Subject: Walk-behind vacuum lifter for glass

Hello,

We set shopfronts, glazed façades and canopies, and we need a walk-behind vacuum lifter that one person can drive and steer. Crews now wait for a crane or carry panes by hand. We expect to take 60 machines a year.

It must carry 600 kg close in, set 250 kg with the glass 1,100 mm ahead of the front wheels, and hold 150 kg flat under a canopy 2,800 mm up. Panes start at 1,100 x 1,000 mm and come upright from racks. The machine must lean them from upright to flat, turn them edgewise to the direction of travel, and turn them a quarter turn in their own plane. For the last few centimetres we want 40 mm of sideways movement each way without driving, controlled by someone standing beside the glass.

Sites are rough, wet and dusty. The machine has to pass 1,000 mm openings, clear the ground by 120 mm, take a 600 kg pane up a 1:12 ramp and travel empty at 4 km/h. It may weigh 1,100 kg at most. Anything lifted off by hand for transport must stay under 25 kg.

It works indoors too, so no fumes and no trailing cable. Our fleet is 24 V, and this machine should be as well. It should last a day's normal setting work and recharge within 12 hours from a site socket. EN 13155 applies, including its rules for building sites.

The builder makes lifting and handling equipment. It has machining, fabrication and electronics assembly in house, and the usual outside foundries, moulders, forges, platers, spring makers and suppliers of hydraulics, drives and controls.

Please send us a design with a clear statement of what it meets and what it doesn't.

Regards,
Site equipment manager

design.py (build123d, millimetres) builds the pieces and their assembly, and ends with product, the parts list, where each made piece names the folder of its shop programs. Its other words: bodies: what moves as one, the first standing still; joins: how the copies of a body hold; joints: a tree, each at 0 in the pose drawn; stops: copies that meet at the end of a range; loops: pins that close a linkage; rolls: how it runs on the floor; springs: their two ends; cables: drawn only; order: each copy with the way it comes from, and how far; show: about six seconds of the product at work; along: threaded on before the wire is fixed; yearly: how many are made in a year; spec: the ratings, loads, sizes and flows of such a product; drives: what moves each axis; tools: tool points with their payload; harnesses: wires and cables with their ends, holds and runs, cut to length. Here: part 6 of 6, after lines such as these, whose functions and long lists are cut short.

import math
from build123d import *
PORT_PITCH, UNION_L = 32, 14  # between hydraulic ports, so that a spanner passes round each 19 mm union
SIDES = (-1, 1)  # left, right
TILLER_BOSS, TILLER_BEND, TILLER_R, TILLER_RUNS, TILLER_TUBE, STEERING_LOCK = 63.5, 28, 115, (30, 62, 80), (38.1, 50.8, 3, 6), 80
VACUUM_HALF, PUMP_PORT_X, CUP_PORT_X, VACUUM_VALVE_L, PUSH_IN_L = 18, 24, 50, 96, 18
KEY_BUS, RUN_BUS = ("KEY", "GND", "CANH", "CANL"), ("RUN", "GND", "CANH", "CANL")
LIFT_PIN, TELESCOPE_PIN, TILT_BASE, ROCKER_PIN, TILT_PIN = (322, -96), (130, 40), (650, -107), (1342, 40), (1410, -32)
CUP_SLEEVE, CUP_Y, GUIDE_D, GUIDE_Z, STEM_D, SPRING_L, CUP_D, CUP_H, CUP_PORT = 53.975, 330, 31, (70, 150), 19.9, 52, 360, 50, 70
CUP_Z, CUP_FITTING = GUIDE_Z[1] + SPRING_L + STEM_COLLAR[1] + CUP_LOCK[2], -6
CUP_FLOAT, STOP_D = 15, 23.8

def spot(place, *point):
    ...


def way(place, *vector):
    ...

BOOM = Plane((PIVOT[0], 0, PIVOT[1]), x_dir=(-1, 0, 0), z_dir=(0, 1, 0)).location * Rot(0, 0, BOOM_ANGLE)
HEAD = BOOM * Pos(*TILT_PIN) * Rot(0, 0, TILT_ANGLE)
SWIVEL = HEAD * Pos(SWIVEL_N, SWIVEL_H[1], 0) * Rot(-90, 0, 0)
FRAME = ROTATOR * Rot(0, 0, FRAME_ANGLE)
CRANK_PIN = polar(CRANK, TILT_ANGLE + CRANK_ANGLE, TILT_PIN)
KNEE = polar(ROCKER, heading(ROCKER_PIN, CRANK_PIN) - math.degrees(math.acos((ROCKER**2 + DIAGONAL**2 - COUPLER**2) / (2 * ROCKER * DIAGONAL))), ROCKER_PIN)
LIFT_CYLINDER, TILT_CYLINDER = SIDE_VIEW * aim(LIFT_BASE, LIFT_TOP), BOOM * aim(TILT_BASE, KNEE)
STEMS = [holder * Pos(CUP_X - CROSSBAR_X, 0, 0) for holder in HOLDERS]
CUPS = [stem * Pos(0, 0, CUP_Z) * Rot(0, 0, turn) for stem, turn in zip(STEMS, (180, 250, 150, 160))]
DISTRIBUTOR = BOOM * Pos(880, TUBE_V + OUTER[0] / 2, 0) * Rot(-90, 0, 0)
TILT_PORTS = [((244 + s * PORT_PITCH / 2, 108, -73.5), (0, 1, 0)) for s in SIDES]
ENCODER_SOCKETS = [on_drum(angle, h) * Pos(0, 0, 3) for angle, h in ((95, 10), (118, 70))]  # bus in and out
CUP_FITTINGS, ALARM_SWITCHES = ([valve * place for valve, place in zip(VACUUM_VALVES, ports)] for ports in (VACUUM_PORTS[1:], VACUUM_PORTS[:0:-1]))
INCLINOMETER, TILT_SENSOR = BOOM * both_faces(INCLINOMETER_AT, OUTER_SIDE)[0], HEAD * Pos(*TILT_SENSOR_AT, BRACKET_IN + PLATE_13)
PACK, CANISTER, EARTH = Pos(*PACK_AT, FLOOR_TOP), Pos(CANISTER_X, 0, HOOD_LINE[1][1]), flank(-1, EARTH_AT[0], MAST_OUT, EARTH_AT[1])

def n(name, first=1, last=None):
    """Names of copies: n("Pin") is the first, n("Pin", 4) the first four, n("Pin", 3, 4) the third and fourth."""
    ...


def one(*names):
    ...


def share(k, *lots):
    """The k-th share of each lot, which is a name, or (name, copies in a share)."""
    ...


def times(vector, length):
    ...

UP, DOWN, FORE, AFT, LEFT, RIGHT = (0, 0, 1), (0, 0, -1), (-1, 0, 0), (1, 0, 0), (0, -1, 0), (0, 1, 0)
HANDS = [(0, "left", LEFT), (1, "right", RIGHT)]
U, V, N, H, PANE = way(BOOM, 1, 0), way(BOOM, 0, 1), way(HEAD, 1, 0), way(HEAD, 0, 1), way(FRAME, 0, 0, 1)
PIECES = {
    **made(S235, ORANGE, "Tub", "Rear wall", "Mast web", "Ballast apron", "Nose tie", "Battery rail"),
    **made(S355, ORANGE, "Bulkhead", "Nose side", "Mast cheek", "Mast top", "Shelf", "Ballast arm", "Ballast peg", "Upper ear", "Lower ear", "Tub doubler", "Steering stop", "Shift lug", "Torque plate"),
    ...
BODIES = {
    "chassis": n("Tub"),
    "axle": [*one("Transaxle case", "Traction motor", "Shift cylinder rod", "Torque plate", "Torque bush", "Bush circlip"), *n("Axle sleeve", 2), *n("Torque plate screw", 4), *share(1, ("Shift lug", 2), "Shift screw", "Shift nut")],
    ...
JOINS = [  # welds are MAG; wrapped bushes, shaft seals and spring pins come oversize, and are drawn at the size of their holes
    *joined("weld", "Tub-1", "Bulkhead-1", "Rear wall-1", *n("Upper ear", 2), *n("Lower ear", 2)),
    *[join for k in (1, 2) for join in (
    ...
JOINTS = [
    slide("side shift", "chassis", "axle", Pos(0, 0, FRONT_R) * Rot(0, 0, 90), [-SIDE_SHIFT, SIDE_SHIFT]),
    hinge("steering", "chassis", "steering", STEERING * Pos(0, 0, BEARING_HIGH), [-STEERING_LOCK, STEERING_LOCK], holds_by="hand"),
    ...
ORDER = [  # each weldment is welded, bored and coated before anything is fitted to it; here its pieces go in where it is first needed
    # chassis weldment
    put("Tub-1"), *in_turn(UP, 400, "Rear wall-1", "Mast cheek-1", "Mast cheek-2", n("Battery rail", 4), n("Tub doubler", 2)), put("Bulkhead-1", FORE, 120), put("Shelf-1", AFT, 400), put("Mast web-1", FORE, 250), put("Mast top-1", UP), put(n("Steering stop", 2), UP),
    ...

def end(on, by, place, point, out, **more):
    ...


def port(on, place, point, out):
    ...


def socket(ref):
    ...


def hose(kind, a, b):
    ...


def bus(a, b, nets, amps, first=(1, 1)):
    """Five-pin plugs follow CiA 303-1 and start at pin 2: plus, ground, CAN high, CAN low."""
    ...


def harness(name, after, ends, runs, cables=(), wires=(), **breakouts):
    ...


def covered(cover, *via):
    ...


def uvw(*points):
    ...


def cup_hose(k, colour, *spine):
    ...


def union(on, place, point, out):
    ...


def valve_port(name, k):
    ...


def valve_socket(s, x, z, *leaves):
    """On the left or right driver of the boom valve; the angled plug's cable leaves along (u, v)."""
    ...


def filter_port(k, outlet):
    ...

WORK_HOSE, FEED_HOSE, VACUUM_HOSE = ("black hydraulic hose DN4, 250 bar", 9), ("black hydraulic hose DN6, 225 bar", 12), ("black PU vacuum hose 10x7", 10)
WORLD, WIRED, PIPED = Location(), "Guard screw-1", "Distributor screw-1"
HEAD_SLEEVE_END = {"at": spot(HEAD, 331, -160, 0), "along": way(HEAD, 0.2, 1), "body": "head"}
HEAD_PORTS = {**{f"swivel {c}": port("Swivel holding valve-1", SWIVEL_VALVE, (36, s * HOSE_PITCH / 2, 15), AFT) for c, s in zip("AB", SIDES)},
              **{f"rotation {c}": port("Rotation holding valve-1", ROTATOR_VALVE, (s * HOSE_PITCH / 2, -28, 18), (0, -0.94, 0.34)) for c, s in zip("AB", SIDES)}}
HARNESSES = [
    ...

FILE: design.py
    harness("Left boom loom", PIPED,
            {**{f"pack {c}": port("Power pack manifold-1", PACK, (126, 24 + s * PORT_PITCH / 2, 172), UP) for c, s in zip("PT", SIDES)}, **{f"valve {c}": valve_port("feed", k) for k, c in enumerate("PT")},
             "tank": port("Push-in fitting-4", CUP_FITTINGS[1], (0, 0, PUSH_IN_L), UP), "filter in": filter_port(0, 0), "filter out": filter_port(0, 1), "distributor": port("Vacuum distributor-1", DISTRIBUTOR, (-20, 13, 14), FORE),
             **{f"valve {c}": valve_port("tilt", k) for k, c in enumerate("AB")}, **{f"tilt {c}": union("Tilt holding valve-1", TILT_CYLINDER, *mouth) for c, mouth in zip("AB", TILT_PORTS)}},
            [["pack P", 220, "left 1"], ["pack T", 210, "left 1"], ["tank", 440, [824, -88, 331], [900, -105, 335], [1010, -100, 370], "left 1"],
             covered("conduit 36", "left 1", 199, "left 2", 200, "left 3", 530, [1305, -122, 1020], [1240, -100, 1191], "left 4"),
             ["left 2", 330, [1300, -100, 790], [1330, -100, 890], "filter in"], ["filter out", 370, [1335, -140, 900], [1310, -170, 790], [1270, -140, 770], "left 3"],
             ["left 4", 75, "valve P"], ["left 4", 79, "valve T"], ["left 4", 255, *uvw((270, 165, -85), (290, 110, -105)), "left 5"], ["valve A", 205, *uvw((325, 115, -100)), "left 5"], ["valve B", 240, *uvw((325, 140, -112)), "left 5"],
             covered("conduit 36", "left 5", 1130, *uvw((226, -181, -110), (290, -290, -125), (397, -270, -120), (445, -150, -100)), "left 6"),
             covered("ties", "left 6", 315, *uvw((575, 160, -55)), "left 7"), ["left 7", 133, "distributor"],
             ["left 7", 330, *uvw((830, 150, -45), (900, 120, -70)), "tilt A"], ["left 7", 415, *uvw((850, 175, -40), (940, 150, -70)), "tilt B"]],
            [*[hose(FEED_HOSE, f"pack {c}", f"valve {c}") for c in "PT"], hose(VACUUM_HOSE, "tank", "filter in"), hose(VACUUM_HOSE, "filter out", "distributor"), *[hose(WORK_HOSE, f"valve {c}", f"tilt {c}") for c in "AB"]]),
    harness("Right boom loom", "Holding valve screw-3",
            {"board": socket("J5"), "valve": valve_socket(1, 16, 46, -0.9, -0.44), "valve out": valve_socket(1, 34, 18, -0.6, -0.8),
             "tank": port("Push-in fitting-3", CUP_FITTINGS[0], (0, 0, PUSH_IN_L), UP), "filter in": filter_port(1, 0), "filter out": filter_port(1, 1), "distributor": port("Vacuum distributor-1", DISTRIBUTOR, (-20, -13, 14), FORE),
             **{f"valve {k + 1}": valve_port(name.split()[0], k % 2) for k, name in enumerate(HEAD_PORTS)}, **HEAD_PORTS,
             "encoder": end("Swivel actuator case-1", "M12 5", SWIVEL * ENCODER_SOCKETS[0], (0, 0, 0), UP, exit=way(SWIVEL * ENCODER_SOCKETS[0], 0, 1))},
            [["board", 236, [800, 118, 395], "boom bus", 200, "right 1"], ["tank", 420, [825, 90, 240], [920, 112, 290], [1020, 105, 390], "right 1"],
             covered("conduit 26", "right 1", 322, "right 2", 630, [1190, 105, 835], [1085, 105, 900], "right 3"),
             ["right 2", 320, [1270, 98, 860], "filter in"], ["filter out", 520, [1300, 135, 900], [1250, 185, 700], [1240, 145, 630], "right 2"],
             ["right 3", 225, "valve"], ["valve out", 105, "right 4"], ["right 3", 245, *uvw((235, 115, 95)), "right 4"], *[[f"valve {k + 1}", length, *uvw((350, 120 + 22 * (k % 2), 100 + 14 * (k // 2))), "right 4"] for k, length in enumerate((205, 225, 245, 265))],
             covered("conduit 36", "right 4", 1130, *uvw((280, -190, 110), (370, -300, 125), (474, -200, 105)), "right 5"),
             covered("ties", "right 5", 280, *uvw((565, 160, 55)), "right 6", 460, *uvw((840, 135, 62), (960, 90, 74)), "right 7"), ["right 6", 178, "distributor"],
             covered("conduit 26", "right 7", 900, *uvw((1350, -25, 98), (1516, -95, 98), (1636, -117, 85), (1745, -75, 45)), "sleeve_end"), covered("ties", "sleeve_end", 96, "head 1", 160, "head 2"),
             *[["head 1", 92, f"swivel {c}"] for c in "AB"], ["head 1", 200, spot(HEAD, 315, -5, 75), "encoder"],
             *[["head 2", 340, spot(HEAD, 250 + 12 * s, 150, 150), f"rotation {c}"] for c, s in zip("AB", SIDES)]],
            [bus("board", "valve", RUN_BUS, 1.4, (2, 2)), bus("valve out", "encoder", RUN_BUS, 0.2, (2, 2)), hose(VACUUM_HOSE, "tank", "filter in"), hose(VACUUM_HOSE, "filter out", "distributor"),
             *[hose(WORK_HOSE, f"valve {k + 1}", name) for k, name in enumerate(HEAD_PORTS)]], sleeve_end=HEAD_SLEEVE_END),
    harness("Tilt sensor cable", PIPED, {"encoder": end("Swivel actuator case-1", "M12 5", SWIVEL * ENCODER_SOCKETS[1], (0, 0, 0), UP, exit=times(H, -1)), "inclinometer": end("Tilt angle sensor-1", "lead", TILT_SENSOR, (84, -12, 7), AFT)},
            [["encoder", 155, spot(HEAD, 170, -20, 75), "inclinometer"]], [bus("encoder", "inclinometer", RUN_BUS, 0.1, (2, 1))]),
]

DRAW_WIRE = {"d": 1, "finish": "stainless steel", "through": [["boom", spot(BOOM, 354, -25, -57), U], ["outer boom", spot(BOOM, 475, -25, -57), U]]}  # of the reach encoder
SPIRAL_HOSES = [  # heat-set PU coils 8 x 5, bought with their couplings; they stretch over tilt, swivel and rotation, and are drawn, not laid as harnesses
    cup_hose(0, "black", (1010, 138, -65), (1200, 135, -85), (1400, 135, -125), (1540, 195, -170), (1620, 225, -270)),
    cup_hose(1, "#b3202c", (1000, 172, -10), (1130, 160, -15), (1290, 165, -75), (1330, 295, -155), (1280, 470, -285)),
    cup_hose(2, "black", (1020, 205, 20), (1150, 170, 50), (1300, 150, 110), (1390, 300, 190), (1370, 470, 250)),
    cup_hose(3, "#b3202c", (1010, 95, 125), (1130, 25, 140), (1300, -10, 175), (1478, -110, 180), (1602, 20, 230), (1705, 175, 290))]
product = {
    "name": "Glazing robot: walk-behind vacuum glass lifter, 600 kg",
    "yearly": 60,
    "pieces": PIECES,
    "bodies": BODIES,
    "joins": JOINS,
    "joints": JOINTS,
    "loops": [{"between": pair, "at": spot(BOOM, *pin), "axis": RIGHT} for pair, pin in (
        (["lift rod", "boom"], LIFT_PIN), (["right coupler", "head"], CRANK_PIN), (["left coupler", "head"], CRANK_PIN), (["left rocker", "right rocker"], KNEE), (["tilt rod", "right rocker"], KNEE))],
    "stops": [*[{"joint": f"{hand} stabiliser", "at": angle, "between": share(k, "Stabiliser arm", "Stabiliser stop")} for k, hand, _ in HANDS for angle in (0, 90)],
              *[{"joint": "steering", "at": s * STEERING_LOCK, "between": ["Tiller arm-1", stop]} for s, stop in zip(SIDES, n("Steering stop", 2))],
              *[{"joint": f"cup {k + 1}", "at": s * CUP_FLOAT, "between": share(k, stop, "Stem guide")} for k in range(4) for s, stop in zip(SIDES, ("Cup stem", "Stop sleeve"))]],
    "springs": [{"copy": f"Cup spring-{2 * k + j + 1}", "from": ["cup frame", spot(stem, 0, 0, z)], "to": [f"cup {k + 1}", spot(stem, 0, 0, z - s * SPRING_L)]}
                for k, stem in enumerate(STEMS) for j, (z, s) in enumerate(zip(GUIDE_Z[::-1], SIDES))],
    "rolls": {"along": FORE, "wheels": [[f"{hand} {wheel}", f"{tyre}-{k + 1}"] for wheel, tyre in (("wheel", "Front tyre"), ("rear wheel", "Rear tyre")) for k, hand, _ in HANDS]},
    "drives": [  # cylinders: rated at 190 bar, peak at the relief valve's 210 bar; their holding valves stand as brakes
        *[{"joint": f"{hand} wheel", "by": ["Transaxle case-1", f"Half shaft-{k + 1}"], "rated": 85, "peak": 280, "speed": 380, "brake": True} for k, hand, _ in HANDS],  # one motor drives both through the differential
        {"joint": "side shift", "by": one("Shift cylinder barrel", "Shift cylinder rod"), "rated": 9300, "peak": 10200, "speed": 10, "brake": True},  # pulling; the closed valve section holds it
        {"joint": "lift", "by": one("Lift cylinder barrel", "Lift cylinder rod"), "rated": 20100, "peak": 22200, "speed": 2.2, "brake": True},  # on its shortest arm, 275; 330 with the boom level
        {"joint": "telescope", "by": one("Telescope cylinder barrel", "Telescope cylinder rod"), "rated": 14300, "peak": 15900, "speed": 30, "brake": True},  # pushing, behind its 100 bar relief; it pulls 16800 and 18600
        {"joint": "tilt", "by": one("Tilt cylinder barrel", "Tilt cylinder rod"), "rated": 4940, "peak": 5460, "speed": 3, "brake": True},  # pushing, on the 92 arm with the cups down; 142 at most, 86 leaning back; it pulls with three quarters
        {"joint": "swivel", "by": one("Swivel actuator case", "Swivel actuator shaft"), "rated": 2530, "peak": 2800, "speed": 5, "brake": True},
        {"joint": "rotation", "by": one("Rotation actuator case", "Rotation actuator shaft"), "rated": 560, "peak": 620, "speed": 6, "brake": True}],
    # Load chart, which the logic board keeps from lift pressure, boom angle, reach, tilt and swivel: 600 kg with the telescope in (cups 610 ahead of the tyres, tipping factor 1.45),
    # 300 kg with it out (1260 ahead, 1.36), 200 kg overhead; with a pane on the cups it drives at 2 km/h at most. The operator swings the stabilisers out for overhead and side loads.
    # Slopes: 1:12 with a pane, 20% empty with the drive wheels downhill. The brake holds 2380 N, 1.86 and 1.27 times what these ask; peak drive gives 2670 N, where they take 1750 and 2160.
    # With rotor and wheels to stop too, the brake gives 1.3 m/s2 with 600 kg and 1.56 with 300; the rear wheels lift at 1.55 and 1.65. The controller ramps the drive at 0.5 m/s2.
    # At -0.67 bar, where the pumps start, all four cups hold an upright pane with 12.7 kN and one circuit with 6.4. Where EN 13155 asks twice the load of one circuit (building sites),
    # a pane over 300 kg is also slung, with the site's webbing choked round the main beam between hub and crossbars.
    "tools": [{"on": "Main beam-1", "at": spot(FRAME, 0, 0, CUP_Z + CUP_H), "payload_kg": 600}],
    "harnesses": HARNESSES,
    "cables": [*SPIRAL_HOSES, DRAW_WIRE],
    "order": ORDER,
    "show": [
        {"move": {"lift": -31, "tilt": -53, "swivel": -5, "rotation": -2}, "seconds": 1.5},
        {"move": {"roll": 400, "telescope": 250}, "seconds": 1},
        {"move": {"lift": -10, "tilt": -74, "rotation": 88}, "seconds": 1.5},
        {"move": {"swivel": 45, "telescope": 600, "side shift": 40}, "seconds": 1.5},
        {"move": {"lift": 12, "tilt": -6, "swivel": -5, "rotation": -2, "side shift": 0}, "seconds": 1.5},
        {"move": {"lift": 0, "tilt": 0, "swivel": 0, "rotation": 0, "telescope": 0, "roll": 0}, "seconds": 1.5}],
    "spec": {"grams": 911000, "volts": 24,
             "flows": [{"of": "air", "bar": 0.8, "in": spot(cup, CUP_PORT, 0, 39), "out": spot(cup, CUP_PORT, 0, 13), "bore": 5} for cup in CUPS[:1]]},
}
